A hire company rents camera equipment by the day to studios and outdoor events. It needs a rail camera dolly robot: a powered dolly with lift column and pan-tilt head, run from a desk, so that one operator can repeat moving shots. Crews lay the track on a different floor each day, often uneven or wet, and hirers bring their own cameras.

The company will buy 40 sets a year, each with two straight track sections. These must join the curves it owns: 360 mm gauge, 3 m centre radius, round rail heads of 35 mm with a 28 mm bore, centred 40 mm above the floor on an 11 mm web. Cameras have two 3/8-16 sockets (ISO 1222), 5.5 mm deep and 185 to 225 mm apart. One trailing cable brings 230 V, 10 A, and the desk's two-channel stop loop.

| Need | Target or limit |
|---|---|
| Payload | 25 kg |
| Travel speed | 3 m/s |
| Acceleration, dry track | at least 0.8 m/s² |
| Travel on two sections | at least 2.5 m |
| 3 m curve, raised | at least 1 m/s |
| Camera base, lowered | at most 1.2 m above floor |
| Lift | at least 600 mm, at 500 mm/s |
| Pan, tilt | at least ±150°, ±40°, at 90°/s |
| Side slope, raised with 25 kg | 8° with no wheel lifting |
| Emergency stop from full speed | stays on the track, dry or wet |
| Chassis length | at most 1,000 mm |
| Height lowered, without camera | at most 1,500 mm |
| Longest track piece | 3 m |
| Set with 7 kg camera | at most 130 kg |
| Power | at most 1,600 W |
| Weather | outdoor use, rain |
| Build cost, without camera and desk | €20,000 |

# The design

**1. What has to move, and what has to stop**

I estimate the dolly at 79 kg, so 104 kg moves with the payload. At 3 m/s that is ½ × 104 × 3² = 468 J. The stages that rise at full speed (inner tube, head, cradle, camera) come to about 40 kg. These figures size the drive, brakes and column.

**2. Driving on a rail with nothing to mesh with**

A rack would drive without slip, but every curve the company owns would need one fitted. I drive by friction on urethane tyres.

Driving both rails would double the grip. It would also need a second motor and drive, and control for the curve, where the outer rail is 3,180/2,820 = 1.13 times as long. The cost aim settles it: one bogie drives.

A 750 W motor turns both its wheels through 20-to-60-tooth belts. Thrust is 2.39 N m × 3 / 0.0477 m = 150 N before losses, 147 N rated. At 3 m/s the motor runs at 1,800 rpm. The motor could peak at 440 N, so the current limit is set to the tyres' grip.

**3. Keeping tyres loaded on twisted track**

Four single wheels would each carry 255 N and need steering in a curve. Four two-wheel bogies halve that load, and the rails steer them. Posts stand 580 mm apart along the track and wheels 190 mm apart in each bogie. In the curve the inner bogies turn atan(290/2,820) = 5.9°; ±6° is provided.

Four rigid posts on twisted track can leave the driven bogie light. Its post therefore slides ±3 mm in bronze bushes under a spring: 14.5 mm × 15.5 N/mm = 225 N, varying by 46 N. With the bogie's own weight, 250 to 350 N stays on its tyres. The other posts swivel on 6002 bearings.

A keeper on each bogie hooks under the rail head with 3 mm of play. A tipping dolly then has to lift the track too.

**4. Stopping when the rail is wet**

With the motor's brake alone, wet grip is about 0.2 × 250 = 50 N, or 0.48 m/s². From 3 m/s that takes 9.4 m. So five idle wheels carry power-off brakes of 2.5 N m, each giving up to 2.5/0.0477 = 52 N. A sixth idle wheel counts position, so slip in the drive doesn't lose it.

Magnets on the middle ties start a 1.5 m/s zone 3,627 mm before each buffer and open the stop loop 677 mm before it. Hydraulic buffers absorb 1,100 N × 0.2 m = 220 J. They stand back from the end ties, so at full stroke the outer wheels still bear 13 mm inside the rail ends.

**5. A column that is short when lowered**

A single 600 mm stage needs tubes 250 mm longer than two stages of 350 mm. That puts the camera base at 1,322 mm, over the limit. Three nested tubes of Ø190, Ø150 and Ø106 give 700 mm of lift between stops, 630 mm of it between the limit switches, from a base height of 1,072 mm.

A ball screw lifts the middle tube. Two toothed belts over idlers in its wall raise the inner tube twice as far.

- Load on the screw: 9.81 × (6 + 2 × 40) = 844 N; I allow 900 N.
- Two gas springs carry 500 N. With no camera they exceed the load by about 150 N, so the screw also holds the column down.
- The 400 W motor gives 1,400 N through a 2:1 belt and 10 mm lead, enough without the springs.
- A brake on the screw itself holds 2.5 × 2π/0.01 = 1,570 N, even if the motor's belt breaks.
- Each staging belt carries 40 × 9.81/2 = 196 N; its clamp holds 790 N.

A hard stop of 3.2 m/s² puts about 40 × 3.2 × 1.25 = 160 N m on the lower guides, whose carriages stand 110 mm apart. I estimate 1 kN a carriage against a 5.6 kN static rating. Raised, the inner tube sees 40 × 3.2 × 0.8 = 102 N m at its upper carriages, over about 21,000 mm³, or 5 MPa. A buffer's 1,100 N alone can stop 104 kg at 10.6 m/s², which makes these loads about 3.3 times as high; with the brakes in too, (10.6 + 3.2)/3.2 = 4.3 times. That is 4.3 kN a carriage, too near the static rating for a blow: softer buffers or carriages further apart must be worked out.

**6. A head open on one side**

A fork would support the camera on both sides, but it limits camera width and blocks the operator's side. I use one side arm and an L-shaped cradle. The tilt bearing then carries 28 × 9.81 × 0.19 = 52 N m. The upright sees about 44 N m / 1,500 mm³ = 29 MPa in the ribs beside its pocket, above the gussets.

Pan and tilt each have a drive of the same type (motor, 2:1 belt and 100:1 strain-wave reducer), which saves cost and spares. The motor's 3,000 rpm gives 90°/s. The rated 40 N m holds 25 kg with its centre of mass 163 mm off the tilt axis. Tilt has a power-off brake on the reducer input: 1.3 × 100 = 130 N m.

The camera plate slides in a clamped dovetail for balance. Its hole and slot take screws 185 to 225 mm apart, projecting 5 mm.

**7. Weight low, leads slack, water out**

The supply, the contactors and the travel and lift drives sit below the deck, to help on a side slope. Motors total 1,350 W on a 1,600 W, 48 V supply. A safety relay drops two contactors in series, and every brake falls in.

A sleeved loom hangs in slack bends from head to deck for lift and pan. Bogie leads have slack for the swivel. Wipers keep most water out of the tube mouths, and a sump with two gutters drains the column's foot. Rubber strips seal the seams between deck and hoods, and the belly stays vented.

**8. Making forty sets a year**

Castings for the head would need patterns and still need the same bores machined. At 40 a year, stock material wins.

- Rails and column tubes: 6063 extrusions, about 408 m of rail a year. Ribs in the sections carry screws; guide seats are milled afterwards.
- Deck, ties and chassis plates: 6061, laser-cut and drilled in jigs. Pockets leave 5 mm of the deck's 12.
- Head housings, cradle and bogie blocks: 6061, milled, with generous pocket radii.
- Hoods and trays: 2 mm 5052, bent.
- Hubs: turned, with tyres moulded over them.
- Axles and bearing spacers: turned stainless steel. Swivel posts: turned 42CrMo4.
- Belt guard: printed PA12.
- Bought: motors, brakes, reducers, guides, screw, belts, gas springs and the electrics other than the two controller boards.

**9. Assembly and service**

1. Screw rails to ties; fit buffers and magnets.
2. Build the chassis and electrics under the deck; add the pivot arms.
3. Build wheels with bearings and brakes, then the bogies; hang each on its post.
4. Nest the inner and middle tubes on the bench. Clamp and tension the belts while they are accessible, then lower the set into the outer tube.
5. Add screw bearings, lift motor, brake and gas springs; bolt the column down.
6. Close trays, belly and hoods; fit the head by four M8 screws, then the cradle.
7. Roll the dolly on with brakes released, latch on the second section and mount the camera.

For service, jack screws take up the staging belts by ±2 mm, the travel motor slides in slots, and hoods come off by four screws each.

**10. Check against the brief**

| Target | Verdict |
|---|---|
| Payload 25 kg | To be tested; the sums above allow it short of a buffer stop, but the tilt bearing's 52 N m and the pan bearing's load in a hard stop are to be confirmed with their supplier |
| 3 m/s | Missed: motor and belts give it, but the drive's limit stays at 1.5 m/s until magnets can mark straight track. On two sections, slow zones hold 1.5 m/s nearly throughout in any case. The run-up alone takes 3²/(2 × 1.2) = 3.75 m; are longer tracks enough for the buyer? |
| 0.8 m/s² dry | To be tested; at a tyre friction of 0.5, 0.5 × 250 / 104 = 1.2 m/s² before rolling losses |
| Travel 2.5 m | Met: 3.90 m between the buffers, and the stop loop opens 677 mm before each, which leaves 3.90 − 2 × 0.677 = 2.55 m in use. This sets the sections' length of 2,550 mm: the loop opens at the middle ties, which would stand only 2.25 m apart with sections of 2,250 mm |
| Curve, raised | To be tested; the drive's speed limit is set to 1.5 m/s, since 3 m/s would act like a 17° slope. Even 1.5 m/s acts like 4.4°, where a bogie may begin to lift (see side slope). It may rise only where magnets mark straight track ahead for the (3² − 1.5²)/(2 × 0.5) = 6.75 m that slowing down takes in the wet; these magnets and their sensor are still to be worked out |
| Camera base 1.2 m | Met: 1,112 mm at the lower limit switch, 1,072 mm on the stops |
| Lift 600 mm, 500 mm/s | Met: 630 mm between the limit switches, 500 mm/s |
| Pan, tilt | Met by the joints: ±170°, ±45°, 90°/s; room for longer cameras and their leads to be tested |
| Side slope 8° | Missed by the sum: the whole dolly tips at an estimated 10.5°, but at 8° at most 510 × (1 − tan 8°/tan 10.5°) = 120 N is left on the uphill rail. If the driven bogie stands there, its spring keeps 250 N on its own tyres, so the other bogie lifts. The suspension must change so that the two share the load |
| Emergency stop | To be tested. Estimate from 3 m/s at the start of the slow zone: 2.3 m dry. At worst wet, with a friction of 0.15 and 890 N on the braked wheels, 0.15 × 890 / 104 = 1.28 m/s² takes 3.5 m of the 3.63 m to the buffer; if the brakes need 0.1 s to fall in, the buffer is still met at 0.7 m/s. Its 1,100 N lifts the rear wheels if the centre of mass is over 9.81 × 0.385 / 10.6 = 0.36 m above the rails, as I estimate it is with 25 kg even when lowered; a lower buffer force must be found that keeps the dolly on the track |
| Chassis 1,000 mm | Met: 906 mm |
| Height 1,500 mm | Met: 1,348 mm at the lower limit switch, 1,308 mm on the stops |
| Track piece 3 m | Met: about 2.96 m with buffer |
| Joins the company's curves | Rail sizes match: 360 mm gauge, 35 mm heads, 28 mm bore, 40 mm height, 11 mm web. Spigots and latch fittings for the curves' ends are to be settled with the buyer |
| Set 130 kg | To be weighed with outriggers and bellows: 105 kg specified, about 121 kg summed by piece, which leaves 9 kg for those two |
| 1,600 W | To be tested; missed at full load, as the supply is rated for 1,600 W at 48 V, and its losses and whatever is plugged into the deck's sockets come on top. Capped drive currents and a fuse for the sockets, both to be worked out, must keep the inlet within 1,600 W |
| Rain | To be tested; no IP rating claimed for the dolly. The deck's 230 V sockets have sprung lids and their plugs sealing collars, both bought to IP44, to keep rain out with a plug in and without |
| €20,000 | Not costed, so prices for all pieces are needed before release; served by one driven bogie, one type of drive for pan and tilt, and parts cut from stock |

Trade-offs I accept, save where a change is named:

- A wet track limits ordinary ramps to about 0.5 m/s².
- If the speed limit and its watch both fail, the end switch acts too late for 3 m/s and the buffers can't absorb it. The watch must become a two-channel speed monitor with its own sensors, in the stop loop, and cover the curve's limit too.
- The keepers don't prevent every overturn. The track needs outriggers, sized for wind and a push at the raised head; they add weight. They must clamp to the rails, so that the company's curves can take them, and let the trailing cable slide over.
- The wheel brakes' torque in so flat a body needs the supplier's confirmation.
- On its lower stops the column closes to 2.4 mm under its top plate, so hands stay off it under power. A bellows must keep them out; its folded height may raise the camera base by 1,200 − 1,112 = 88 mm at most.

The model that follows has no speed monitor, magnets for straight track, outriggers, bellows or fuse for the sockets yet. These, the drives' current caps, the driven bogie's suspension, the buffers' force and the missing prices hold up its release.

design.py (build123d, millimetres) builds the pieces and their assembly, and ends with product, the parts list, where each made piece names the folder of its shop programs. Its other words: bodies: what moves as one, the first standing still; joins: how the copies of a body hold; joints: a tree, each at 0 in the pose drawn; stops: copies that meet at the end of a range; couples: gears, screws, belts and cables; springs: their two ends; cables: drawn only; order: each copy with the way it comes from, and how far; show: about six seconds of the product at work; carries: the load of its use; yearly: how many are made in a year; spec: the ratings, loads, sizes and flows of such a product; drives: what moves each axis; tools: tool points with their payload. Part 1 of 5:

FILE: design.py
"""Rail camera dolly robot: track, dolly on four bogies, two-stage lift column, pan-tilt head."""

import math
from collections import namedtuple
from functools import cache

from build123d import *


EDGE_BREAK = 0.25  # cut edges that a hand or a lead meets are chamfered so much, or tumbled; not drawn

# Track; two sections are drawn, further ones couple on in the same way
GAUGE, SECTION, SECTIONS, TRACK_START = 360, 2550, 2, -1345
MAT_W, MAT_T = 480, 3
TIE_L, TIE_T, END_TIE_W, MID_TIE_W, TIE_INSET = 424, 6, 70, 30, 45
TIE_TOP = MAT_T + TIE_T
RAIL_D, RAIL_BORE, RAIL_Z, RAIL_FOOT_W, RAIL_FOOT_T, RAIL_WEB = 35, 28, 40, 64, 4.5, 11
SPIGOT_L, LATCH_X = 70, 128
LATCH_LEVER, LATCH_HANDLE = 85, (26, 250, 10)
BUFFER_Z, BUFFER_D, BUFFER_BODY, BUFFER_NOSE, BUFFER_STROKE, BUFFER_PAD = 53, 28, 270, 20, 200, 12  # hydraulic, 1100 N over its stroke
BUFFER_POST, BUFFER_FOOT, BUFFER_BACK, BUFFER_TOE = (36, 64), 12, 132, 32  # set back, so that the wheels stay on the rails to the stroke's end
MARKER, MARKER_X, SLOW_SWITCH_Y, MARKER_GAP = (20, 6), 45, 400, 12  # magnets on the ties mark a slow zone 3.6 m, and the end 0.7 m, before each buffer
HOME_X, HOME_Y, HOME_BLOCK = -209, 70, (20, 40, 28)
HOME_MAGNET, HOME_SENSOR_X = (15, 8), -184  # 3.7 mT at the sensor

# Wheels and bogies
WHEEL_D, WHEEL_W, TREAD_D, GROOVE_R, TYRE_T, HUB_D = 115, 50, 95.4, 18.5, 6, 100
TYRE_GIVE = 0.2  # under the dolly's weight
AXLE_Z = RAIL_Z + RAIL_D / 2 + TREAD_D / 2 - TYRE_GIVE
WHEELBASE, WHEEL_PITCH = 580, 190
SWIVEL = 6  # degrees each way, in a curve of 3 m
BOGIE_FLOAT, SPRING_SEAT, RUNNING = 3, (26, 12), 0.04  # the driven bogie's post slides so far each way in bronze bushes
Coil = namedtuple("Coil", "wire outer active_coils free_length")
BOGIE_SPRING = Coil(3, 25, 5, 43.5)  # 15.5 N/mm; with the bogie's weight, 250 to 350 N stay on the driven tyres
KEEPER_T, KEEPER_GAP, KEEPER_LOW, KEEPER_TOE, KEEPER_HOLES = 20, 3, 17, 8, (6, 19)  # a hook under the rail's head on each bogie
B6002, B7202 = (15, 20.4, 32, 9), (15, 22, 35, 11)  # bore, inner ring, outside, width
SNUG, TIGHT = 0.01, 0.02  # how much smaller a hole is than the bearing, or the pin, that is pressed in
BUSH_D = B6002[2] + 0.05  # pressed into a bearing's seat
WEB, DISH_D, DISH_MOUTH, SHOULDER_D = 14, 70, 86, 20  # WEB: half the hub's thickness at the bearings
CHEEK, CHEEK_T, CHEEK_R, AXLE_SEAT = 27, 8, 24, 2  # CHEEK: from the rail's middle to each bogie plate
BLOCK_TOP, BLOCK_LOW, BLOCK_STEM, BLOCK_HEAD, BLOCK_BOSS = 45, -35, 40, 92, 3
BLOCK_HOLES = [(-11, -25), (11, -25), (0, 24)]
SCRAPER_Y, SCRAPER_L, SCRAPER_W, SCRAPER_T = 38, 42, 20, 1.5
POST_BOSS_D, POST_HEAD_D, POST_HEAD_H, POST_PILOT, POST_THREAD = 46, 22, 14, 10, 20
POST_SEAT = POST_PILOT + 1  # the post draws up on the inner rings before its shoulder lands
COLLAR_D, COLLAR_H = 40, 13
COLLAR_WAY_D = 25  # a plain hole in the deck, clear of each collar's neck
ARM_L, ARM_W, ARM_H = 160, 30, 35

# Travel drive: 80-flange servo motor, HTD 5M belts, 20 to 60 teeth
Servo = namedtuple("Servo", "flange length tail pilot circle shaft reach")
TRAVEL_SERVO, LIFT_SERVO = Servo(80, 150, 50, 70, 90, 16, 35), Servo(60, 92, 26, 50, 70, 14, 30)
ShaftKey = namedtuple("ShaftKey", "width length depth hub")
SHAFT_KEYS = {12: ShaftKey(4, 14, 2.5, 1.8), 14: ShaftKey(5, 14, 3, 2.3), 16: ShaftKey(5, 22, 3, 2.3)}  # DIN 6885 A, by the shaft's diameter
DRIVE_X, DRIVE_T, DRIVE_RISE, GUARD_R, GUARD_WALL = -64, 10, 31, 54, 2.5
DRIVE_SLIDE, MOTOR_NUT, NUT_SINK = 8, (8, 4.7), 3  # the motor slides up to tension both belts; its nuts lie in grooves
MOTOR_TEETH, WHEEL_TEETH, PULLEY_W, TRAVEL_BELT_W, BELT_TRACKS = 20, 60, 33, 12, (7.5, 21.5)
TOOTH = {5: (0.57, 1.6, 2.1, 1.7), 3: (0.38, 0.95, 1.2, 1.2)}  # HTD: pitch line over the tips, groove radius and depth, belt's back

# Wheel brakes: a power-off brake in the inner dish of each idle wheel but the one that counts the position
ENCODER_WHEEL = 7
BRAKED_WHEELS = [w for w in range(3, 9) if w != ENCODER_WHEEL]
HUB_CIRCLE = 50  # each hub's four threads take a pulley or a brake's armature
ARMATURE_BORE, ARMATURE_D, ARMATURE_T, CARRIER_T, AIR_GAP, PILOT_PLAY = 36, 64, 3.5, 1, 0.3, 0.2
MAGNET_BORE, MAGNET_D, MAGNET_BACK, MAGNET_THREAD, SHROUD_D, SHROUD_T = 38, 62, 2, 6, 68, 1.5
BRAKE_LEAD_R, BRAKE_WINDOW, BRAKE_WINDOW_Y = 27, (48, 30), 50
BRAKE_WAY_Y, BRAKE_WAY_Z, BRAKE_LEAD_D, INSERT_HOLES = 405, 125, 3, 3.6  # the glands in the far nose
DISTRIBUTOR_Y, DISTRIBUTOR, DISTRIBUTOR_HOLES, SOCKET_PITCH, PEG, PEG_SPAN = 370, (50, 22, 18), 72, 9, (5.2, 4), 30  # on the left spine plate

# Chassis
DECK_TOP, DECK_T, DECK_W, NOSE_W, DECK_END, NOTCH_Y = 215, 12, 406, 152, 335, 228
DECK_LOW = DECK_TOP - DECK_T
DECK_WELL, SEAM, SEAL_T = (96, 196), 1.6, 2  # SEAM: between the deck and each hood, where a rubber strip is squeezed
DECK_POCKET, BLIND_THREAD, DOWEL, DRAIN_D = 7, 7, (6, 16), 4.5
ACCESSORY_THREAD, DECK_HOLES = 5, [(178, 26), (178, 78), (178, 130), (158, 37), (140, 80)]  # blind, for accessories, in each quarter
PLATE_T, OVERHANG, BELLY_TOP, BELLY_T, BELLY_END = 8, 3, 56, 5, 453
SPINE_FACE, SIDE_FACE = NOSE_W / 2 - OVERHANG, DECK_W / 2 - OVERHANG
HOOD_T, HOOD_KNEE, HOOD_END, HOOD_BROW, BEND_R = 2, 365, 450, 125, 4
SIDE_TOP, SIDE_FOOT, SIDE_LOW = 125, 85, 62
BAY_W = SIDE_FACE - PLATE_T - SPINE_FACE
BAY_X, BAY_Z = SPINE_FACE + BAY_W / 2, 133
INLET_Y, INLET_Z, INLET_BLOCK, INLET_END = -170, 237, (70, 52, 44), 205
INLET_DROP, DROP_D, GROMMET_D, GROMMET_Z, CROSS_Y, CROSS_WAY_X = 152, 15, 22, 183, -216, 45
EARTH_T, INLET_EARTH, DECK_EARTH, BELLY_EARTH = 3, (143, -154), (-10, 165), (-45, 95)
STRIP_X, STRIP_Y, STRIP = 178, -26, (48, 184, 30)
LOOM_AT, STRIP_FEED = (168, 103), (166, 56)
BOARD, BOARD_HOLES, BOARD_T, BOARD_LIFT = (90, 80), (80, 70), 1.6, 8
BOARD_PLUGS = {"48V": (-30, 31), "CAN": (38.5, 6.5), "CAN_IN": (38.5, 20.5), "COIL": (-1, -33), "STOP": (-14, -33), "SENSOR1": (-12, 33), "SENSOR2": (2, 33), "SENSOR3": (16, 33), "SERIAL": (38.5, -9)}  # pin 1
BAY_UNIT_HOLES, DRIVE_HOLES = (60, 48), (28, 53)
SUPPLY, SUPPLY_AT, RESISTOR_Y, VENTS = (85, 300, 41), (-20, 270), -142, (-240, -60, -40, -20, 20, 50, 80, 428, 441)
STOP_AT, BREAKER_AT, FUSE_AT, CONTROL_FUSE_AT, GLAND_AT, ANTENNA_AT = (30, 255), (24, 200), (-10, 232), (-4, 262), (-26, 196), (35, 305)  # behind the column
STOP_HOLE, BREAKER_HOLE, SWITCH_PANEL = 22.3, (44.5, 21), DECK_T - DECK_POCKET  # STOP_HOLE: IEC 60947-5-1
ENCODER_WAY_Y, CONTACTOR_Y, RELAY_Y, RELAY_Z, RELAY_HOLES = 150, 185, 290, 140, 106  # on the left spine plate

# Column
FOOT, FOOT_T, RING_D, RING_TOP, TUBE_SEAT = (256, 290), 8, 214, 233, 231
SUMP_D, SUMP_Z, GUTTERS, GUTTER_W, FOOT_DOWEL = 164, 226, (62, 118), 14, (58, -80)  # rain runs out onto the deck, 5 below the screw's bearings
OUTER_D, OUTER_WALL, OUTER_TOP, OUTER_PORT = 190, 3.5, 753, 89.5
MIDDLE_D, MIDDLE_WALL, MIDDLE_LOW, MIDDLE_TOP, MIDDLE_PORT = 150, 3, 246, 832, 69
INNER_D, INNER_WALL, INNER_LOW, INNER_TOP, INNER_PORT = 106, 2.5, 252, 842, 44
OUTER_PORTS, MIDDLE_PORTS, INNER_PORTS = (25, 90, 155, 205, 270, 335), (90, 205, 335), (45, 135, 225, 315)
STROKE, NUT_PLATE_T, OUTER_COLLAR_T, MIDDLE_COLLAR_T = 350, 12, 10, 6
WIPER_T, WIPER_GAP, WIPER_GRIP = 2, 1.6, 0.4  # washers in its holes let the collar squeeze it by a fifth
MIDDLE_COLLAR_TOP = MIDDLE_TOP + WIPER_GAP + MIDDLE_COLLAR_T
GUIDE_L, GUIDE_W, GUIDE_T, GUIDE_H, GUIDE_PITCH, CARRIAGE = 580, 15, 10, 16, 40, (32, 42, 12)  # MGN15C
Stage = namedtuple("Stage", "angles seat start carriages")
STAGE_1, STAGE_2 = Stage((225, 315), 72, 247, (620, 730)), Stage((45, 135), 51, 253, (626, 809))
CARRIAGE_HOLES, GUIDE_HOLES = (25, 20), (0, 2, 4, 6, 8, 10, 13)  # the holes of each rail that take a screw
GUIDE_SEAT_W, SHIM = 16, 1  # the rails' seats are milled; each carriage's shim is picked to suit the gap to the raw bore
IDLER_X, IDLER_TEETH, IDLER_D, IDLER_W, IDLER_TOP, STAGE_BELT, STAGE_BELT_L, AT5 = 71, 15, 22.6, 17, 780, (16, 1.5), 1050, 5
IDLER_LOW = IDLER_TOP - (STAGE_BELT_L - IDLER_TEETH * AT5) / 2
FLAT_OUT, FLAT_IN, FORK_IN, FORK_OUT, FORK_W, FORK_TOP = 73, 66, 64, 81, 30, 45
TAKE_UP, JACK_X, JACK_EAR, SPRING_POST_W = 2, 82, 20, 16  # a jack screw draws each upper idler up, to tension and match the belts
CLAMP, CLAMP_HOLES, CLAMP_TEETH, PAD_T, FIXED_CLAMP_Z, INNER_CLAMP_Z = (92, 37, 5), (60, 25), 18, 5, 705, 355
OUTER_PAD = IDLER_X + IDLER_D / 2 + STAGE_BELT[1] + PAD_T
INNER_PAD = IDLER_X - IDLER_D / 2 - STAGE_BELT[1] - PAD_T
CLAMP_STACK = PAD_T + STAGE_BELT[1] + CLAMP[2]
SPRING_X, SPRING_LOW, SPRING_TOP, SPRING_D, SPRING_ROD, SPRING_BODY, EYE_W = 118, 248, 810, 22, 10, (325, 781), 10
HANDLE_ANGLES, HANDLE_Z, HANDLE_SPAN, HANDLE_OUT, HANDLE_D, HANDLE_R = (205, 335), 630, 140, 46, 12, 24
HANDLE_SEAT, HANDLE_GRIP = OUTER_D / 2 - 0.3, 10.7  # on a narrow flat of the profile
CAP_Z, CAP_D, SWITCH_ANGLE = 565, 50, 270
SWITCH_D, SWITCH_REACH, SWITCH_LEAD, LEAD_WAY = 18, 17, (15, -88), 5.5  # 3 from the middle tube, which leaves it 15 before the top
LOW_SWITCH_ANGLE, LOW_SWITCH_Z, LOW_SWITCH_REACH = 120, 254, 16.5  # the nut plate passes it 20 before the buffers
SCREW_D, SCREW_LEAD, SCREW_TOP, NUT_D, NUT_L, NUT_CIRCLE = 20, 10, 655, 36, 50, 47
HOUSING_D, HOUSING_FLANGE, HOUSING_LOW, HOUSING_CIRCLE = 48, 76, 206, 62
LIFT_MOTOR_Y, LIFT_MOTOR_Z, LIFT_PULLEY_Z, LIFT_TEETH, BELT_W, BRACKET = 60.4, 174, 182, (20, 40), 15, (92, 68, 6)
HOUSING_FLOAT, SCREW_LOW, LEAD_IN = 0.75, 160, 0.8  # the housing finds its place on the screw before it is tightened
BRAKE_D, BRAKE_CIRCLE, TILT_BRAKE_H, LIFT_BRAKE_H, BRAKE_BRACKET = 56, 48, 11, 19, (-64, -40, 22)  # BRAKE_BRACKET: back, post's face and toe

# Head, in a frame with y along the lens and x toward the tilt housing
PAN_ANGLE, PAN_RANGE, TILT_RANGE, OVERRUN = -48, 170, 45, 1.5
TOP_PLATE_D, MOUNT_Z, MOUNT_SPIGOT, MOUNT_CIRCLE, BASE_D, BASE_T, BASE_HUB, HUB_T = 186, 854, 110, 168, 190, 12, 140, 10
PAN_D, PAN_LOW, PAN_TOP, PAN_LID_T, SIDE_ARM_W, SIDE_ARM_END, ARM_COVER_X, ARM_COVER_H = 145, 877, 954, 4, 110, 190, 78, 24
WALL, THIN_WALL, FLOOR, POCKET_R, LEDGE_GAP = 8, 5, 4, 9, 70  # WALL: where it takes a screw
TILT_Z, TILT_W, TILT_T, COVER_T, COVER_TOP = 1250, 116, 80, 17, 1280
UNIT_BODY, UNIT_DEPTH, UNIT_FLANGE, UNIT_CIRCLE, OUTPUT_D, OUTPUT_CIRCLE, OUTPUT_PILOT = 72, 26, 93, 82, 46, 32, 14
OUTPUT_Z, INPUT_D, STOP_R, STOP_PIN = -28, 12, 43, (8, 20)
HEAD_CENTRES, HEAD_TEETH, LEDGE_Z, HEAD_PLATE, HEAD_PULLEY_Z, HEAD_MOTOR = 115, (24, 48), 22, (66, 92, 5), 29, (60, 42, 8)
HEAD_PLATE_HOLES, HEAD_MOTOR_PILOT, HEAD_BELT_W = (46, 82), 22, 9
UPRIGHT_T, CRADLE_W, SHELF_LOW, SHELF_T, SHELF_END, GUSSET = 15, 104, 1045, 18, -55, (42, 64, 10)
UPRIGHT_X = SIDE_ARM_END + UNIT_DEPTH + OUTPUT_Z - UPRIGHT_T
CAMERA_REAR = -228
CAMERA_PLATE, CAMERA_PLATE_Y, SHELF_GROOVE, CAMERA_STUDS = (84, 290, 15), -30, 6, (-140, 75)
DOVETAIL_W, DOVETAIL_ANGLE, DOVETAIL_PLAY, DOVETAIL_H = 85, 60, 0.1, 6.5
SLIT_X, SLIT_W, SLIT_WEB, LEVER_Z, LEVER_STUD = -33, 5, 2, 7, 32  # the lever draws the shelf's end against the dovetail
CATCH_X, CATCH_GROOVE, BALANCE, RAMP_ANGLE = 30, (6, 4.5), (-15, 30), 30  # BALANCE: how far the catch lets the plate slide back and forward
TRIPOD_D, TRIPOD_PITCH, TRIPOD_L, TRIPOD_GRIP, TRIPOD_SOCKET, TRIPOD_SLOT = 9.525, 1.5875, 12, 7, 5.5, (-30, 10)  # 3/8-16 UNC, ISO 1222
CAMERA_Z = SHELF_LOW + SHELF_T - SHELF_GROOVE + CAMERA_PLATE[2]
PANEL, PANEL_Z, SOCKETS = (76, 135, 2), 1055, [(252, 1088), (252, 1052), (252, 1012)]
FIBRE_D, CLIP_X, CLIP_Z, CLIP_REACH, FIBRE_PLUG_L = 11, 208, 1018, 13, 100
LOOM_X, HEAD_BOARD_Z, HEAD_DRIVE_Z = 232, 1012, (1012, 1057, 1100)

UP, DOWN, RIGHT, LEFT, FAR, NEAR = (0, 0, 1), (0, 0, -1), (1, 0, 0), (-1, 0, 0), (0, 1, 0), (0, -1, 0)
BOTH = (-1, 1)
ON_FLOOR = (Align.CENTER, Align.CENTER, Align.MIN)


def facing(point, way=UP, across=None):
    """A place whose z points that way."""
    return Location(Plane(origin=point, x_dir=across or (FAR if way[0] else RIGHT), z_dir=way))


def radial(angle, r, z, aside=0):
    """A place on the column, its z pointing outward and its y up."""
    return Rot(0, 0, angle) * facing((r, aside, z), RIGHT)


def ring_of(count, d, z=0, way=UP, start=0):
    return [Rot(0, 0, start + k * 360 / count) * facing((d / 2, 0, z), way) for k in range(count)]


def within(frames, places):
    return [frame * place for frame in frames for place in places]


def corners(w, h):
    return [(i * w / 2, j * h / 2) for i in BOTH for j in BOTH]


# Frames of the sub-assemblies
HALVES = [Rot(0, 0, 0), Rot(0, 0, 180)]
JOINT_Y = TRACK_START + SECTION
END_TIE_Y = [TRACK_START + k * SECTION + y for k in range(SECTIONS) for y in (TIE_INSET, SECTION - TIE_INSET)]
MID_TIE_Y = [TRACK_START + (k + 0.5) * SECTION for k in range(SECTIONS)]
BUFFERS = [Pos(0, END_TIE_Y[0], TIE_TOP), Pos(0, END_TIE_Y[-1], TIE_TOP) * Rot(0, 0, 180)]
MARKERS = [Pos(x, y, TIE_TOP) for y, s in zip(MID_TIE_Y, (1, -1)) for x in (0, s * MARKER_X)]  # in the middle, the end marker of the nearer buffer; beside it, the slow marker of the other
TRACK_SWITCHES = [Pos(s * MARKER_X, s * SLOW_SWITCH_Y, BELLY_TOP) for s in (0, 1, -1)]  # either end, slow toward the far end, slow toward the near end
LATCHES = [Pos(0, JOINT_Y, TIE_TOP) * h * Pos(LATCH_X, 0) for h in HALVES]
HOME = Pos(HOME_X, HOME_Y, TIE_TOP + RAIL_FOOT_T)
BOGIE_XY = [(i * GAUGE / 2, j * WHEELBASE / 2) for i in (1, -1) for j in BOTH]  # the first is driven
BOGIES = [Pos(x, y, AXLE_Z) for x, y in BOGIE_XY]
BLOCKS = [b * Rot(0, 0, 180 * (b.position.X < 0)) for b in BOGIES]  # x points away from the track's middle
KEEPERS = within(BLOCKS, [facing((0, 0, RAIL_Z - AXLE_Z), NEAR)])
KEEPER_R, KEEPER_TOP = RAIL_D / 2 + KEEPER_GAP, AXLE_Z + BLOCK_LOW - RAIL_Z
WHEELS = within(BOGIES, [facing((0, s * WHEEL_PITCH / 2, 0), RIGHT) for s in BOTH])
CHEEKS = [b * h * facing((CHEEK, 0, 0), RIGHT) for b in BOGIES for h in HALVES]
del CHEEKS[1]  # the motor plate stands here
INNER_CHEEKS = [k for k, at in enumerate(CHEEKS, 1) if abs(at.position.X) < GAUGE / 2]
OUTER_CHEEKS = [k for k in range(1, len(CHEEKS) + 1) if k not in INNER_CHEEKS]
HUBS = [at * Rot(180 * (at.position.X < 0), 0, 0) for at in WHEELS]  # their threads face the track's middle
DISHES = [Pos(x, y + s * WHEEL_PITCH / 2, AXLE_Z) * facing((0, 0, 0), (-x, 0, 0), (0, -s, 0)) * Pos(0, 0, WEB) for x, y in BOGIE_XY for s in BOTH]  # x points to the post
WHEEL_BRAKES = [DISHES[w - 1] for w in BRAKED_WHEELS]
BRAKE_GLANDS = [facing((s * SPINE_FACE, y, z), (s, 0, 0), UP) for s, y, z in ((1, BRAKE_WAY_Y, BRAKE_WAY_Z), (-1, -ENCODER_WAY_Y, GROMMET_Z), (-1, BRAKE_WAY_Y, BRAKE_WAY_Z))]  # one for each idle bogie
DRIVE_PLATE = BOGIES[0] * facing((DRIVE_X, 0, 0), LEFT, NEAR)
TRAVEL_MOTOR = BOGIES[0] * facing((DRIVE_X - DRIVE_T, 0, DRIVE_RISE), RIGHT)
MOTOR_BOLTS = corners(*[TRAVEL_SERVO.circle / math.sqrt(2)] * 2)
POST_LOW = AXLE_Z + BLOCK_TOP + BLOCK_BOSS
PIVOTS = [Pos(x, y, POST_LOW) * Rot(0, 0, 180 * (y > 0)) for x, y in BOGIE_XY]
SPRING_FITTED = DECK_LOW - B6002[3] - POST_LOW - SPRING_SEAT[1]
PIVOT_DOWELS = within(PIVOTS, [facing((0, y, DECK_LOW - POST_LOW), DOWN) for y in (65, 115)])
FOOT_DOWELS = [Pos(s * FOOT_DOWEL[0], FOOT_DOWEL[1], DECK_TOP) for s in BOTH]
BULKHEADS = [h * facing((BAY_X, PLATE_T / 2, BAY_Z), NEAR) for h in HALVES]
BAY_FACES = within(BULKHEADS, [Pos(0, 0, PLATE_T), Rot(0, 180, 0)])  # right near, right far, left far, left near
INLET = Pos(INLET_END - INLET_BLOCK[0] / 2, INLET_Y, DECK_TOP)
CROSS_PLATE = facing((0, CROSS_Y + PLATE_T / 2, BAY_Z), NEAR)
SECOND_CONTACTOR, RELAY = (facing((PLATE_T - SPINE_FACE, y, RELAY_Z), RIGHT) for y in (CONTACTOR_Y, RELAY_Y))
BRAKE_DISTRIBUTOR = facing((PLATE_T - SPINE_FACE, DISTRIBUTOR_Y, RELAY_Z), RIGHT, UP)
DISTRIBUTOR_PEGS = [BRAKE_DISTRIBUTOR * Pos(s * PEG_SPAN / 2, 0) for s in BOTH]
EARTHS = [Pos(*BELLY_EARTH, BELLY_TOP), facing((*DECK_EARTH, DECK_LOW), DOWN), facing((*INLET_EARTH, DECK_TOP), DOWN)]
KEY_HOLES = [radial(a + 180, OUTER_D / 2, HANDLE_Z + s * HANDLE_SPAN / 2) for a in HANDLE_ANGLES for s in BOTH]  # the key's way to the handle screws
COLLAR_WASHERS = [Rot(0, 0, a) * Pos(r, 0, z) for ports, r, z in ((OUTER_PORTS, OUTER_PORT, OUTER_TOP), (MIDDLE_PORTS, MIDDLE_PORT, MIDDLE_TOP)) for a in ports]
LIFT_MOTOR = Pos(0, LIFT_MOTOR_Y, LIFT_MOTOR_Z)
LIFT_BRAKE = facing((0, 0, LIFT_MOTOR_Z), DOWN)
LOW_SWITCH = radial(LOW_SWITCH_ANGLE, OUTER_D / 2, LOW_SWITCH_Z)
LOW_FORKS = [h * facing((FLAT_OUT, 0, IDLER_LOW), RIGHT, NEAR) for h in HALVES]
TOP_FORKS = [h * facing((FLAT_OUT, 0, IDLER_TOP), RIGHT) for h in HALVES]
IDLERS = within(LOW_FORKS + TOP_FORKS, [facing((0, 0, IDLER_X - FLAT_OUT), RIGHT)])
PADS = [*(h * facing((OUTER_PAD, 0, FIXED_CLAMP_Z), LEFT, UP) for h in HALVES), *(h * facing((INNER_PAD, 0, INNER_CLAMP_Z), RIGHT, UP) for h in HALVES)]
GUIDES = [radial(a, s.seat, s.start) for s in (STAGE_1, STAGE_2) for a in s.angles]
CARRIAGES = [radial(a, s.seat + GUIDE_H, z) for s in (STAGE_1, STAGE_2) for a in s.angles for z in s.carriages]
SPRING_FEET = [h * Pos(SPRING_X - EYE_W / 2 - 8, 0, RING_TOP) for h in HALVES]
HEAD = Rot(0, 0, PAN_ANGLE)
UNITS = [HEAD * Pos(0, 0, PAN_LOW + UNIT_DEPTH), HEAD * facing((SIDE_ARM_END + UNIT_DEPTH, 0, TILT_Z), RIGHT, DOWN)]  # pan, tilt
HEAD_MOTORS = within(UNITS, [Pos(HEAD_CENTRES, 0, LEDGE_Z)])
TILT_BRAKE = UNITS[1] * Pos(0, 0, 13)
TILT_BOX = HEAD * facing((SIDE_ARM_END, 0, TILT_Z), RIGHT)
UPRIGHT = HEAD * facing((UPRIGHT_X, 0, TILT_Z), RIGHT)
SHELF = HEAD * Pos(0, 0, SHELF_LOW)
LEVER = SHELF * facing((SHELF_END, 0, LEVER_Z), LEFT)
GUSSET_Y = (CRADLE_W - GUSSET[2]) / 2 - 4
PANEL_AT = HEAD * facing((SIDE_ARM_END + TILT_T / 2, -TILT_W / 2, PANEL_Z), NEAR)
CLIP = HEAD * facing((CLIP_X, -TILT_W / 2 - PANEL[2], CLIP_Z), NEAR)
BOARDS = [BAY_FACES[3] * Pos(0, 0, BOARD_LIFT), HEAD * facing((SIDE_ARM_END + FLOOR + BOARD_LIFT, 0, HEAD_BOARD_Z), RIGHT, UP)]
HEAD_DRIVES = [HEAD * facing((SIDE_ARM_END + TILT_T + COVER_T - FLOOR, 0, z), LEFT) for z in HEAD_DRIVE_Z]
CAMERA = HEAD * Pos(0, 0, CAMERA_Z)

# Fastenings. grip: what lies between the screw's seat and its thread; sink: the depth of its counterbore
# Set screws, and screws that clamp less than their diameter, are set with thread lock
# Threads that go through the deck or the column's foot, the bearing housing and the head's covers are bedded in sealant
PITCH = {3: 0.5, 4: 0.7, 5: 0.8, 6: 1, 8: 1.25, 12: 1.75}
FINE = {8: 1, 12: 1, 15: 1, 16: 1.5, 18: 1, 22: 1.5, 24: 1.5}  # threads of switches and connectors
CLEAR = {3: 3.4, 4: 4.5, 5: 5.5, 6: 6.6, 8: 9}
CAP_HEAD, BUTTON_HEAD, KEY = {3: 5.5, 4: 7, 5: 8.5, 6: 10, 8: 13}, {3: 5.7, 4: 7.6, 5: 9.5}, {3: 2.5, 4: 3, 5: 4, 6: 5, 8: 6}
CAP, BUTTON, SUNK, GRUB = "ISO4762", "ISO7380", "ISO10642", "ISO4026"
Screws = namedtuple("Screws", "kind d length grip seats sink", defaults=[0])
SPINE_X, SIDE_X = SPINE_FACE - PLATE_T / 2, SIDE_FACE - PLATE_T / 2
SCREWS = {
    "Tie screw": Screws(SUNK, 6, 20, TIE_T, [facing((s * GAUGE / 2, y, MAT_T), DOWN) for y in sorted(END_TIE_Y + MID_TIE_Y) for s in BOTH]),
    "Spigot screw": Screws(GRUB, 3, 4, 0, [facing((s * GAUGE / 2 + RAIL_BORE / 2 + 3.8, JOINT_Y - 18, RAIL_Z), RIGHT) for s in BOTH]),
    "Latch screw": Screws(BUTTON, 4, 8, 2, within(LATCHES, [Pos(x, y, 2) for x, y in corners(26, 2 * TIE_INSET)])),
    "Buffer screw": Screws(SUNK, 6, 16, TIE_T, within(BUFFERS, [facing((0, s * 22, -TIE_T), DOWN) for s in BOTH])),
    "Marker screw": Screws(SUNK, 4, 12, MARKER[1], within(MARKERS, [Pos(0, 0, MARKER[1])])),
    "Home screw": Screws(CAP, 4, 25, 20, [HOME * Pos(3, s * 13, 20) for s in BOTH], HOME_BLOCK[2] - 20),
    "Deck screw": Screws(SUNK, 5, 20, DECK_T, [Pos(s * SPINE_X, y, DECK_TOP) for s in BOTH for y in (-300, -190, -70, 70, 190, 300)] + [Pos(s * SIDE_X, y, DECK_TOP) for s in BOTH for y in (-104, 52, -52, 104)]),
    "Bulkhead screw": Screws(SUNK, 5, 20, PLATE_T, within(HALVES, [facing((x, 0, z), way) for x, way in ((SPINE_FACE - PLATE_T, LEFT), (SIDE_FACE, RIGHT)) for z in (105, 155)])),
    "Cross plate screw": Screws(SUNK, 5, 20, PLATE_T, [facing((s * SPINE_FACE, CROSS_Y, z), (s, 0, 0)) for s in BOTH for z in (85, 160)]),
    "Arm screw": Screws(SUNK, 6, 25, DECK_T, within(PIVOTS, [Pos(0, y, DECK_TOP - POST_LOW) for y in (40, 90, 140)])),
    "Belly screw": Screws(SUNK, 5, 16, BELLY_T, [facing((s * SPINE_X, y, BELLY_TOP - BELLY_T), DOWN) for s in BOTH for y in (-400, -200, 0, 200, 400)]),
    "Hood screw": Screws(BUTTON, 4, 10, HOOD_T, within(HALVES, [at for s in BOTH for at in (Pos(s * SPINE_X, DECK_END + 10, DECK_TOP), facing((s * SPINE_X, HOOD_END, 95), FAR))])),
    "Tray screw, thread lock": Screws(BUTTON, 4, 10, HOOD_T, within(HALVES, [facing((x, 0, SIDE_LOW), DOWN) for x in (95, 145)])),
    "Cheek screw": Screws(SUNK, 6, 20, CHEEK_T, within(CHEEKS, [Pos(y, z, CHEEK_T) for y, z in BLOCK_HOLES])),
    "Axle screw": Screws(SUNK, 6, 20, CHEEK_T - AXLE_SEAT, within(CHEEKS, [Pos(s * WHEEL_PITCH / 2, 0, CHEEK_T) for s in BOTH])),
    "Drive axle screw": Screws(SUNK, 6, 20, DRIVE_T - AXLE_SEAT, [DRIVE_PLATE * Pos(s * WHEEL_PITCH / 2, 0, DRIVE_T) for s in BOTH]),
    "Drive plate screw": Screws(SUNK, 6, 60, DRIVE_T - DRIVE_X - CHEEK, [DRIVE_PLATE * Pos(y, z, DRIVE_T) for y, z in BLOCK_HOLES[:2]]),
    "Guard screw": Screws(SUNK, 4, 16, DRIVE_T, [DRIVE_PLATE * Pos(s * 28, -46, DRIVE_T) for s in BOTH]),
    "Scraper screw": Screws(BUTTON, 4, 10, SCRAPER_T, within(BOGIES, [h * Pos(0, SCRAPER_Y, BLOCK_TOP + SCRAPER_T) for h in HALVES])),
    "Keeper screw": Screws(SUNK, 5, 20, KEEPER_TOP - KEEPER_R, within(KEEPERS, [facing((x, KEEPER_R, 0), NEAR) for x in KEEPER_HOLES])),
    "Wheel pulley screw": Screws(CAP, 5, 16, 8, within(WHEELS[:2], ring_of(4, HUB_CIRCLE, -WEB - 8, DOWN, 45))),
    "Armature screw, thread lock": Screws(SUNK, 5, 12, ARMATURE_T, within(WHEEL_BRAKES, ring_of(4, HUB_CIRCLE, ARMATURE_T, UP, 45))),
    "Wheel brake screw": Screws(SUNK, 4, 12, CHEEK_T, within(WHEEL_BRAKES, [Rot(0, 0, s * 45) * Pos(BRAKE_CIRCLE / 2, 0, CHEEK + CHEEK_T - WEB) for s in BOTH])),
    "Travel motor screw": Screws(CAP, 5, 20, 8 + DRIVE_T - NUT_SINK, within([TRAVEL_MOTOR], ring_of(4, TRAVEL_SERVO.circle, -8, DOWN, 45))),
    "Servo drive screw": Screws(CAP, 4, 10, 3, within(BAY_FACES[:2], [Pos(s * DRIVE_HOLES[0], s * DRIVE_HOLES[1], 3) for s in BOTH])),
    "Bay unit screw, thread lock": Screws(CAP, 4, 10, 3, [BAY_FACES[2] * Pos(x, y, 3) for x, y in corners(*BAY_UNIT_HOLES)]),
    "Relay screw, thread lock": Screws(CAP, 4, 10, 3, [at * Pos(s * span / 2, 0, 3) for at, span in ((SECOND_CONTACTOR, BAY_UNIT_HOLES[0]), (RELAY, RELAY_HOLES), (BRAKE_DISTRIBUTOR, DISTRIBUTOR_HOLES)) for s in BOTH]),
    "Breaker screw": Screws(BUTTON, 3, 8, 3, [Pos(*BREAKER_AT, DECK_TOP) * Pos(s * 27, 0, 3) for s in BOTH]),
    "Board screw": Screws(BUTTON, 3, 6, BOARD_T, within(BOARDS, [Pos(x, y, BOARD_T) for x, y in corners(*BOARD_HOLES)])),
    "Supply screw": Screws(SUNK, 4, 10, BELLY_T, [facing((SUPPLY_AT[0] + x, SUPPLY_AT[1] + y, BELLY_TOP - BELLY_T), DOWN) for x, y in corners(60, 200)]),
    "Resistor screw, thread lock": Screws(CAP, 4, 8, 3, [Pos(0, RESISTOR_Y + s * 55, BELLY_TOP + 3) for s in BOTH]),
    "Earth screw": Screws(CAP, 4, 8, EARTH_T, within(EARTHS, [Pos(0, 0, EARTH_T)])),
    "Inlet screw": Screws(CAP, 5, 45, INLET_BLOCK[2] - 10, [INLET * Pos(-12, s * 19, INLET_BLOCK[2] - 10) for s in BOTH], 10),
    "Strip screw": Screws(BUTTON, 5, 12, 3, [Pos(STRIP_X, STRIP_Y + s * 104, DECK_TOP + 3) for s in BOTH]),
    "Column screw": Screws(CAP, 8, 20, FOOT_T, [Pos(x, y, DECK_TOP + FOOT_T) for x, y in corners(224, 258) + [(0, -129), (0, 129)]]),
    "Outer tube screw": Screws(SUNK, 6, 30, TUBE_SEAT - DECK_TOP, [Rot(0, 0, a) * facing((OUTER_PORT, 0, DECK_TOP), DOWN) for a in OUTER_PORTS]),
    "Spring foot screw": Screws(SUNK, 6, 30, RING_TOP - DECK_TOP, within(SPRING_FEET, [facing((0, s * 13, DECK_TOP - RING_TOP), DOWN) for s in BOTH])),
    "Spring screw": Screws(CAP, 8, 25, EYE_W, within(HALVES, [facing((SPRING_X + EYE_W / 2, 0, z), RIGHT) for z in (SPRING_LOW, SPRING_TOP)])),
    "Handle screw": Screws(CAP, 6, 20, HANDLE_GRIP, [radial(a, HANDLE_SEAT - HANDLE_GRIP, HANDLE_Z + s * HANDLE_SPAN / 2) * Rot(180, 0, 0) for a in HANDLE_ANGLES for s in BOTH]),
    "Housing screw": Screws(CAP, 5, 16, 8, ring_of(4, HOUSING_CIRCLE, DECK_TOP - 8, DOWN, 45)),
    "Lift motor screw": Screws(CAP, 4, 12, 6, within([LIFT_MOTOR], ring_of(4, LIFT_SERVO.circle, -6, DOWN, 45))),
    "Bracket screw": Screws(CAP, 5, 50, DECK_TOP - LIFT_MOTOR_Z, [LIFT_MOTOR * facing((x, y, 0), DOWN) for x, y in corners(BRACKET[0] - 11, 36)]),
    "Brake bracket screw": Screws(CAP, 5, 50, DECK_TOP - LIFT_MOTOR_Z, [facing((s * 16, sum(BRAKE_BRACKET[:2]) / 2, LIFT_MOTOR_Z), DOWN) for s in BOTH]),
    "Lift brake screw": Screws(CAP, 3, 25, LIFT_BRAKE_H, ring_of(3, BRAKE_CIRCLE, LIFT_MOTOR_Z - LIFT_BRAKE_H, DOWN, 30)),
    "Ball nut screw": Screws(CAP, 6, 20, 10, ring_of(4, NUT_CIRCLE, MIDDLE_LOW + 10, UP, 45)),
    "Nut plate screw": Screws(SUNK, 5, 25, NUT_PLATE_T, [Rot(0, 0, a) * facing((MIDDLE_PORT, 0, MIDDLE_LOW - NUT_PLATE_T), DOWN) for a in MIDDLE_PORTS]),
    "Guide screw": Screws(CAP, 3, 12, GUIDE_T - 4.5, within(GUIDES, [Pos(0, 10 + k * GUIDE_PITCH, GUIDE_T - 4.5) for k in GUIDE_HOLES])),
    "Outer carriage screw": Screws(BUTTON, 3, 8, SHIM + 3, within(CARRIAGES[:4], [Pos(x, y, SHIM + 3) for x, y in corners(*CARRIAGE_HOLES)]), 4),
    "Inner carriage screw": Screws(BUTTON, 3, 8, SHIM + 3, within(CARRIAGES[4:], [Pos(x, y, SHIM + 3) for x, y in corners(*CARRIAGE_HOLES)]), 4),
    "Fork screw": Screws(SUNK, 5, 16, FORK_OUT - FLAT_OUT, within(LOW_FORKS, [Pos(s * 8, 31, FORK_OUT - FLAT_OUT) for s in BOTH])),
    "Spring bracket screw": Screws(CAP, 5, 16, FORK_OUT - FLAT_OUT, within(TOP_FORKS, [Pos(s * 13.5, SPRING_TOP - IDLER_TOP, FORK_OUT - FLAT_OUT) for s in BOTH])),
    "Jack screw": Screws(SUNK, 5, 25, MIDDLE_COLLAR_TOP - IDLER_TOP - FORK_TOP, within(HALVES, [Pos(JACK_X, 0, MIDDLE_COLLAR_TOP)])),
    "Pad screw": Screws(SUNK, 3, 12, PAD_T + STAGE_BELT[1], within(PADS[:2], [facing((0, s * CLAMP_HOLES[1] / 2, 0), DOWN) for s in BOTH])),
    "Fixed clamp screw": Screws(SUNK, 4, 16, 11.8, within(PADS[:2], [facing((x, y, -5.3), DOWN) for x, y in corners(*CLAMP_HOLES)])),
    "Inner clamp screw": Screws(SUNK, 4, 20, CLAMP_STACK, within(PADS[2:], [Pos(x, y, CLAMP_STACK) for x, y in corners(*CLAMP_HOLES)])),
    "Lift stop screw": Screws(CAP, 8, 16, 0, [radial(90, OUTER_D / 2, MIDDLE_LOW + STROKE + 4)]),
    "Outer collar screw": Screws(CAP, 6, 25, WIPER_GAP + OUTER_COLLAR_T, [Rot(0, 0, a) * Pos(OUTER_PORT, 0, OUTER_TOP + WIPER_GAP + OUTER_COLLAR_T) for a in OUTER_PORTS]),
    "Middle collar screw": Screws(SUNK, 5, 20, WIPER_GAP + MIDDLE_COLLAR_T, [Rot(0, 0, a) * Pos(MIDDLE_PORT, 0, MIDDLE_COLLAR_TOP) for a in MIDDLE_PORTS]),
    "Top plate screw": Screws(SUNK, 6, 25, MOUNT_Z - 2 - INNER_TOP, [Rot(0, 0, a) * Pos(INNER_PORT, 0, MOUNT_Z - 2) for a in INNER_PORTS]),
    "Head screw": Screws(CAP, 8, 25, BASE_T, [HEAD * Rot(0, 0, a) * Pos(MOUNT_CIRCLE / 2, 0, MOUNT_Z + BASE_T) for a in (55, 125, 235, 305)]),
    "Reducer screw": Screws(CAP, 5, 20, 8, within(UNITS, ring_of(6, UNIT_CIRCLE, 8))),
    "Pan output screw": Screws(CAP, 6, 20, HUB_T, within(UNITS[:1], ring_of(6, OUTPUT_CIRCLE, OUTPUT_Z - HUB_T, DOWN))),
    "Tilt output screw": Screws(CAP, 6, 25, UPRIGHT_T, within(UNITS[1:], ring_of(6, OUTPUT_CIRCLE, OUTPUT_Z - UPRIGHT_T, DOWN))),
    "Head motor screw": Screws(SUNK, 4, 12, HEAD_PLATE[2], within(HEAD_MOTORS, ring_of(3, 40, HEAD_PLATE[2]))),
    "Head plate screw": Screws(CAP, 4, 12, HEAD_PLATE[2], within(HEAD_MOTORS, [Pos(x, y, HEAD_PLATE[2]) for x, y in corners(*HEAD_PLATE_HOLES)])),
    "Brake screw": Screws(CAP, 3, 16, TILT_BRAKE_H, within([TILT_BRAKE], ring_of(3, BRAKE_CIRCLE, TILT_BRAKE_H, UP, 60))),
    "Side arm screw": Screws(CAP, 6, 25, 14, [HEAD * facing((SIDE_ARM_END + 14, s * 41, z), RIGHT) for s in BOTH for z in (PAN_LOW + 17, PAN_TOP - 12)]),
    "Pan lid screw": Screws(SUNK, 4, 12, PAN_LID_T, [HEAD * Rot(0, 0, a) * Pos((PAN_D - WALL) / 2, 0, PAN_TOP + PAN_LID_T) for a in (70, 145, 215, 290)]),
    "Arm cover screw": Screws(BUTTON, 4, 35, PAN_LID_T + ARM_COVER_H, [HEAD * Pos(x, s * (SIDE_ARM_W - WALL) / 2, PAN_TOP + PAN_LID_T + ARM_COVER_H) for x in (95, 180) for s in BOTH]),
    "Tilt cover screw": Screws(BUTTON, 4, 25, COVER_T, [TILT_BOX * Pos(s * (TILT_W - WALL) / 2, z - TILT_Z, TILT_T + COVER_T) for z in (905, 1138, 1225) for s in BOTH]),
    "Head drive screw": Screws(BUTTON, 4, 10, FLOOR, within(HEAD_DRIVES, [facing((s * 25, 0, -FLOOR), DOWN) for s in BOTH])),
    "Panel screw": Screws(BUTTON, 4, 10, PANEL[2], [PANEL_AT * Pos(x, 60, PANEL[2]) for x in (-30, -6)]),
    "Clip screw": Screws(BUTTON, 4, 10, PANEL[2] + 2, [CLIP * Pos(0, 0, 2)]),
    "Shelf screw": Screws(SUNK, 6, 30, UPRIGHT_T, [UPRIGHT * Pos(y, SHELF_LOW + SHELF_T / 2 - TILT_Z, UPRIGHT_T) for y in (-26, 0, 26)]),
    "Gusset screw": Screws(SUNK, 5, 25, UPRIGHT_T, [UPRIGHT * Pos(s * GUSSET_Y, SHELF_LOW + SHELF_T + 32 - TILT_Z, UPRIGHT_T) for s in BOTH]),
    "Gusset foot screw": Screws(SUNK, 5, 30, SHELF_T, [SHELF * facing((UPRIGHT_X - 18, s * GUSSET_Y, 0), DOWN) for s in BOTH]),
    "Travel pulley screw": Screws(GRUB, 4, 6, 0, [TRAVEL_MOTOR * facing((TRAVEL_SERVO.shaft / 2 + 5, 0, DRIVE_T + 1 + z), RIGHT) for z in BELT_TRACKS]),
    "Lift pulley screw": Screws(GRUB, 4, 6, 0, [at * facing((d / 2 + 5, 0, 8.5), RIGHT) for at, d in ((Pos(0, LIFT_MOTOR_Y, LIFT_PULLEY_Z), LIFT_SERVO.shaft), (Pos(0, 0, LIFT_PULLEY_Z), INPUT_D))]),
    "Head pulley screw": Screws(GRUB, 3, 5, 0, within(UNITS, [facing((x + d / 2 + 4, 0, HEAD_PULLEY_Z + 15.5), RIGHT) for x, d in ((HEAD_CENTRES, HEAD_MOTOR[2]), (0, INPUT_D))])),
}


def half_section(*points):
    """The profile of a round piece from (radius, z) corners; a third number chamfers that corner."""
    outline = []
    for before, point, after in zip(points[-1:] + points[:-1], points, points[1:] + points[:1]):
        here = Vector(*point[:2])
        outline += [here + (Vector(*p[:2]) - here).normalized() * point[2] for p in (before, after)] if len(point) > 2 else [here]
    with BuildSketch(Plane.XZ) as sketch:
        Polygon(*outline, align=None)
    return sketch.sketch


@cache
def round_body(*points):
    with BuildPart() as body:
        revolve(half_section(*points), Axis.Z)
    return body.part


def tube(bore, d, z0, z1, edge=0.3):
    return round_body((bore / 2, z0, edge), (d / 2, z0, edge), (d / 2, z1, edge), (bore / 2, z1, edge))


def drilled(d, depth, point=0.3):
    return round_body((0, 0), (d / 2, 0), (d / 2, -depth), (0, -depth - point * d))


def tapped(d, depth, top=0):
    """A blind thread, with its core hole three pitches deeper."""
    core, floor = (d - PITCH[d]) / 2, -depth - 3 * PITCH[d]
    return round_body((0, top), (d / 2, top), (d / 2, -depth), (core, -depth), (core, floor), (0, floor - 0.36 * core))


def plain(d, depth, top=0):
    return round_body((0, top), (d / 2, top), (d / 2, -depth), (0, -depth))


def led_in(d, depth):
    """A close bore with a chamfer at its mouth."""
    return round_body((0, 0), (d / 2 + LEAD_IN, 0), (d / 2, -LEAD_IN), (d / 2, -depth), (0, -depth))


def dowel_hole(over):
    return drilled(DOWEL[0] + over, DOWEL[1] / 2 + 1, 0.18)


def holes(shape, places):
    with Locations(*places):
        add(shape, mode=Mode.SUBTRACT)


def seen_from(name, places):
    """Places of the product, in the coordinates of that piece's first copy."""
    return [PLACES[name][0].inverse() * at for at in places]


def screw_holes(piece, *names):
    """Clearance holes, countersunk or counterbored as the screws ask."""
    for s in (SCREWS[name] for name in names):
        r, head = CLEAR[s.d] / 2, 1.12 * s.d if s.kind == SUNK else (BUTTON_HEAD if s.kind == BUTTON else CAP_HEAD)[s.d] / 2 + 0.5
        mouth = [(0, 1.5), (head + 1.5, 1.5), (r, r - head)] if s.kind == SUNK else [(0, s.sink), (head, s.sink), (head, 0), (r, 0)] if s.sink else [(0, 0), (r, 0)]
        holes(round_body(*mouth, (r, -s.grip - 0.01), (0, -s.grip - 0.01)), seen_from(piece, s.seats))


def screw_threads(piece, *names, through=0):
    """Tapped holes: blind, two pitches past the screw's tip, or through a wall of that thickness."""
    for s in (SCREWS[name] for name in names):
        shape = plain(s.d, through) if through else tapped(s.d, math.ceil(s.length - s.grip + 2 * PITCH[s.d]))
        holes(shape, [at * Pos(0, 0, -s.grip) for at in seen_from(piece, s.seats)])

def threads_for(piece, *names, depth, reach=45):
    """The tapped holes that a bought piece has for those screws."""
    seats = [(s, at) for s in (SCREWS[name] for name in names) for at in seen_from(piece, s.seats)]
    return [thread(s.d, (at * Pos(0, 0, -s.grip)).position, (at * Pos(0, 0, -s.grip - depth)).position) for s, at in seats if at.position.length < reach]


def thread(d, start, end, male=False, pitch=None):
    return {"male": male, "d": d, "pitch": pitch or PITCH[d], "from": [round(v, 3) for v in start], "to": [round(v, 3) for v in end]}


def rounded(points, radius):
    """A polygon with all corners rounded, or with a radius for each corner."""
    radii = radius if isinstance(radius, (list, tuple)) else [radius] * len(points)
    with BuildSketch() as sketch:
        Polygon(*points, align=None)
        for point, r in zip(points, radii):
            if r:
                fillet(sketch.vertices().sort_by_distance((*point, 0))[0], r)
    return sketch.sketch if sketch.sketch.faces()[0].normal_at().Z > 0 else Sketch([-sketch.sketch.faces()[0]])


def mirrored(points):
    return points + [(-x, y) for x, y in reversed(points)]


def tip_radius(teeth, pitch):
    return teeth * pitch / (2 * math.pi) - TOOTH[pitch][0]


def toothed(teeth, pitch):
    """The section of an HTD pulley."""
    _, groove, depth, _ = TOOTH[pitch]
    with BuildSketch() as sketch:
        Circle(tip_radius(teeth, pitch))
        with PolarLocations(tip_radius(teeth, pitch) - depth + groove, teeth):
            Circle(groove, mode=Mode.SUBTRACT)
    return sketch.sketch


def belt_line(r1, r2, centres):
    """What a belt encloses, from a wheel at the origin to one on the x axis."""
    lean = math.asin((r1 - r2) / centres)
    a, b = [(x + r * math.sin(lean), r * math.cos(lean)) for x, r in ((0, r1), (centres, r2))]
    with BuildSketch() as sketch:
        with BuildLine():
            ThreePointArc(a, (-r1, 0), (a[0], -a[1]))
            Line((a[0], -a[1]), (b[0], -b[1]))
            ThreePointArc((b[0], -b[1]), (centres + r2, 0), b)
            Line(b, a)
        make_face()
    return sketch.sketch


# ---------------------------------------------------------------- track
@cache
def make_underlay():
    with BuildPart() as mat:
        Box(MAT_W, SECTION, MAT_T, align=ON_FLOOR)
    return mat.part


def rail_section():
    with BuildSketch() as sketch:
        add(rounded(mirrored([(RAIL_FOOT_W / 2, 0), (RAIL_FOOT_W / 2, RAIL_FOOT_T), (RAIL_WEB / 2, RAIL_FOOT_T), (RAIL_WEB / 2, RAIL_Z - TIE_TOP)]), (1, 1, 3, 0, 0, 3, 1, 1)))
        with Locations((0, RAIL_Z - TIE_TOP)):
            Circle(RAIL_D / 2)
            Circle(RAIL_BORE / 2, mode=Mode.SUBTRACT)
    return sketch.sketch


@cache
def make_rail():
    with BuildPart() as rail:
        extrude(rail_section(), SECTION)
        screw_threads("Rail", "Tie screw", through=RAIL_Z - TIE_TOP)
        screw_threads("Rail", "Home screw", through=RAIL_FOOT_T)  # every rail can take the home block
        holes(plain(3, 8), seen_from("Rail", SCREWS["Spigot screw"].seats[:1]))
    return rail.part


@cache
def make_end_tie():
    with BuildPart() as tie:
        with BuildSketch():
            RectangleRounded(TIE_L, END_TIE_W, 3)
        extrude(amount=TIE_T)
        screw_holes("End tie", "Tie screw", "Buffer screw")
        holes(plain(4, TIE_T), [Pos(at.position.X, 0, TIE_T) for at in SCREWS["Latch screw"].seats[::2]])
    return tie.part


@cache
def make_middle_tie():
    with BuildPart() as tie:
        with BuildSketch():
            RectangleRounded(TIE_L, MID_TIE_W, 3)
        extrude(amount=TIE_T)
        screw_holes("Middle tie", "Tie screw")
        holes(plain(4, TIE_T), [Pos(s * MARKER_X, 0, TIE_T) for s in (-1, 0, 1)])  # every tie can take the markers
    return tie.part


@cache
def make_rail_spigot():
    r, end = RAIL_BORE / 2 - 0.2, SPIGOT_L / 2
    with BuildPart() as spigot:
        revolve(half_section((0, -end), (r, -end, 1.5), (r, end, 1.5), (0, end)), Axis.Z)
    return spigot.part


@cache
def make_buffer_post():
    (w, h), face = BUFFER_POST, BUFFER_NOSE - BUFFER_BACK
    side = [(BUFFER_TOE, 0), (BUFFER_TOE, BUFFER_FOOT), (face, BUFFER_FOOT), (face, h), (-BUFFER_BACK, h), (-BUFFER_BACK, 0)]
    with BuildPart() as post:
        extrude(Plane.YZ * rounded(side, (0, 3, 12, 3, 3, 0)), w / 2, both=True)
        holes(plain(24, BUFFER_NOSE), [facing((0, face, BUFFER_Z - TIE_TOP), FAR)])
        screw_threads("Buffer post", "Buffer screw", through=BUFFER_FOOT)
    return post.part


@cache
def make_home_block():
    w, l, h = HOME_BLOCK
    with BuildPart() as block:
        with BuildSketch():
            RectangleRounded(w, l, 3)
        extrude(amount=h)
        screw_holes("Home block", "Home screw")
        holes(plain(HOME_MAGNET[0] + 0.1, HOME_MAGNET[1]), [Pos(0, 0, h)])  # takes the magnet
    return block.part


# ---------------------------------------------------------------- chassis
@cache
def make_deck():
    ear, post_x, post_y = POST_BOSS_D / 2, GAUGE / 2, WHEELBASE / 2
    quarter = [(DECK_W / 2, post_y), (post_x - ear, post_y), (post_x - ear, NOTCH_Y), (NOSE_W / 2, NOTCH_Y), (NOSE_W / 2, DECK_END - SEAM)]
    with BuildPart() as deck:
        with BuildSketch():
            add(rounded(mirrored([(x, -y) for x, y in reversed(quarter)] + quarter), (0, 45, 25, 0, 0, 0, 0, 25, 45, 0) * 2))
            with Locations(*BOGIE_XY):
                Circle(ear)
                Circle(COLLAR_WAY_D / 2, mode=Mode.SUBTRACT)
            RectangleRounded(*DECK_WELL, 10, mode=Mode.SUBTRACT)
            SlotArc(Edge.make_line((INLET_DROP, INLET_Y), INLET_EARTH), DROP_D, mode=Mode.SUBTRACT)  # for the leads and the inlet's earth stud
            with Locations(STRIP_FEED):
                Circle(6.5, mode=Mode.SUBTRACT)
            with Locations(BREAKER_AT):
                RectangleRounded(*BREAKER_HOLE, 1, mode=Mode.SUBTRACT)
        extrude(amount=DECK_T)
        with BuildSketch():  # pockets underneath
            with Locations(*corners(210, 128)):
                RectangleRounded(52, 104, 12)
            with Locations(*corners(212, 366)):
                RectangleRounded(54, 70, 12)
            with Locations((0, -232)):
                RectangleRounded(116, 176, 12)
            with Locations((0, 252)):  # leaves a thin panel for the switches
                RectangleRounded(116, 144, 12)
        extrude(amount=DECK_POCKET, mode=Mode.SUBTRACT)
        screw_holes("Deck", "Deck screw", "Arm screw")
        screw_threads("Deck", "Column screw", "Inlet screw", "Strip screw", "Breaker screw", through=DECK_T)
        screw_threads("Deck", "Earth screw")
        holes(tapped(ACCESSORY_THREAD, BLIND_THREAD), [Pos(i * x, j * y, DECK_T) for x, y in DECK_HOLES for i in BOTH for j in BOTH])
        holes(dowel_hole(-TIGHT), seen_from("Deck", PIVOT_DOWELS + FOOT_DOWELS))
        for at, d in ((LOOM_AT, 24), (STOP_AT, STOP_HOLE), (GLAND_AT, 16), (FUSE_AT, 12), (CONTROL_FUSE_AT, 12), (ANTENNA_AT, 12)):  # all but the stop button's are threaded
            holes(plain(d, DECK_T), [Pos(*at, DECK_T)])
    return deck.part
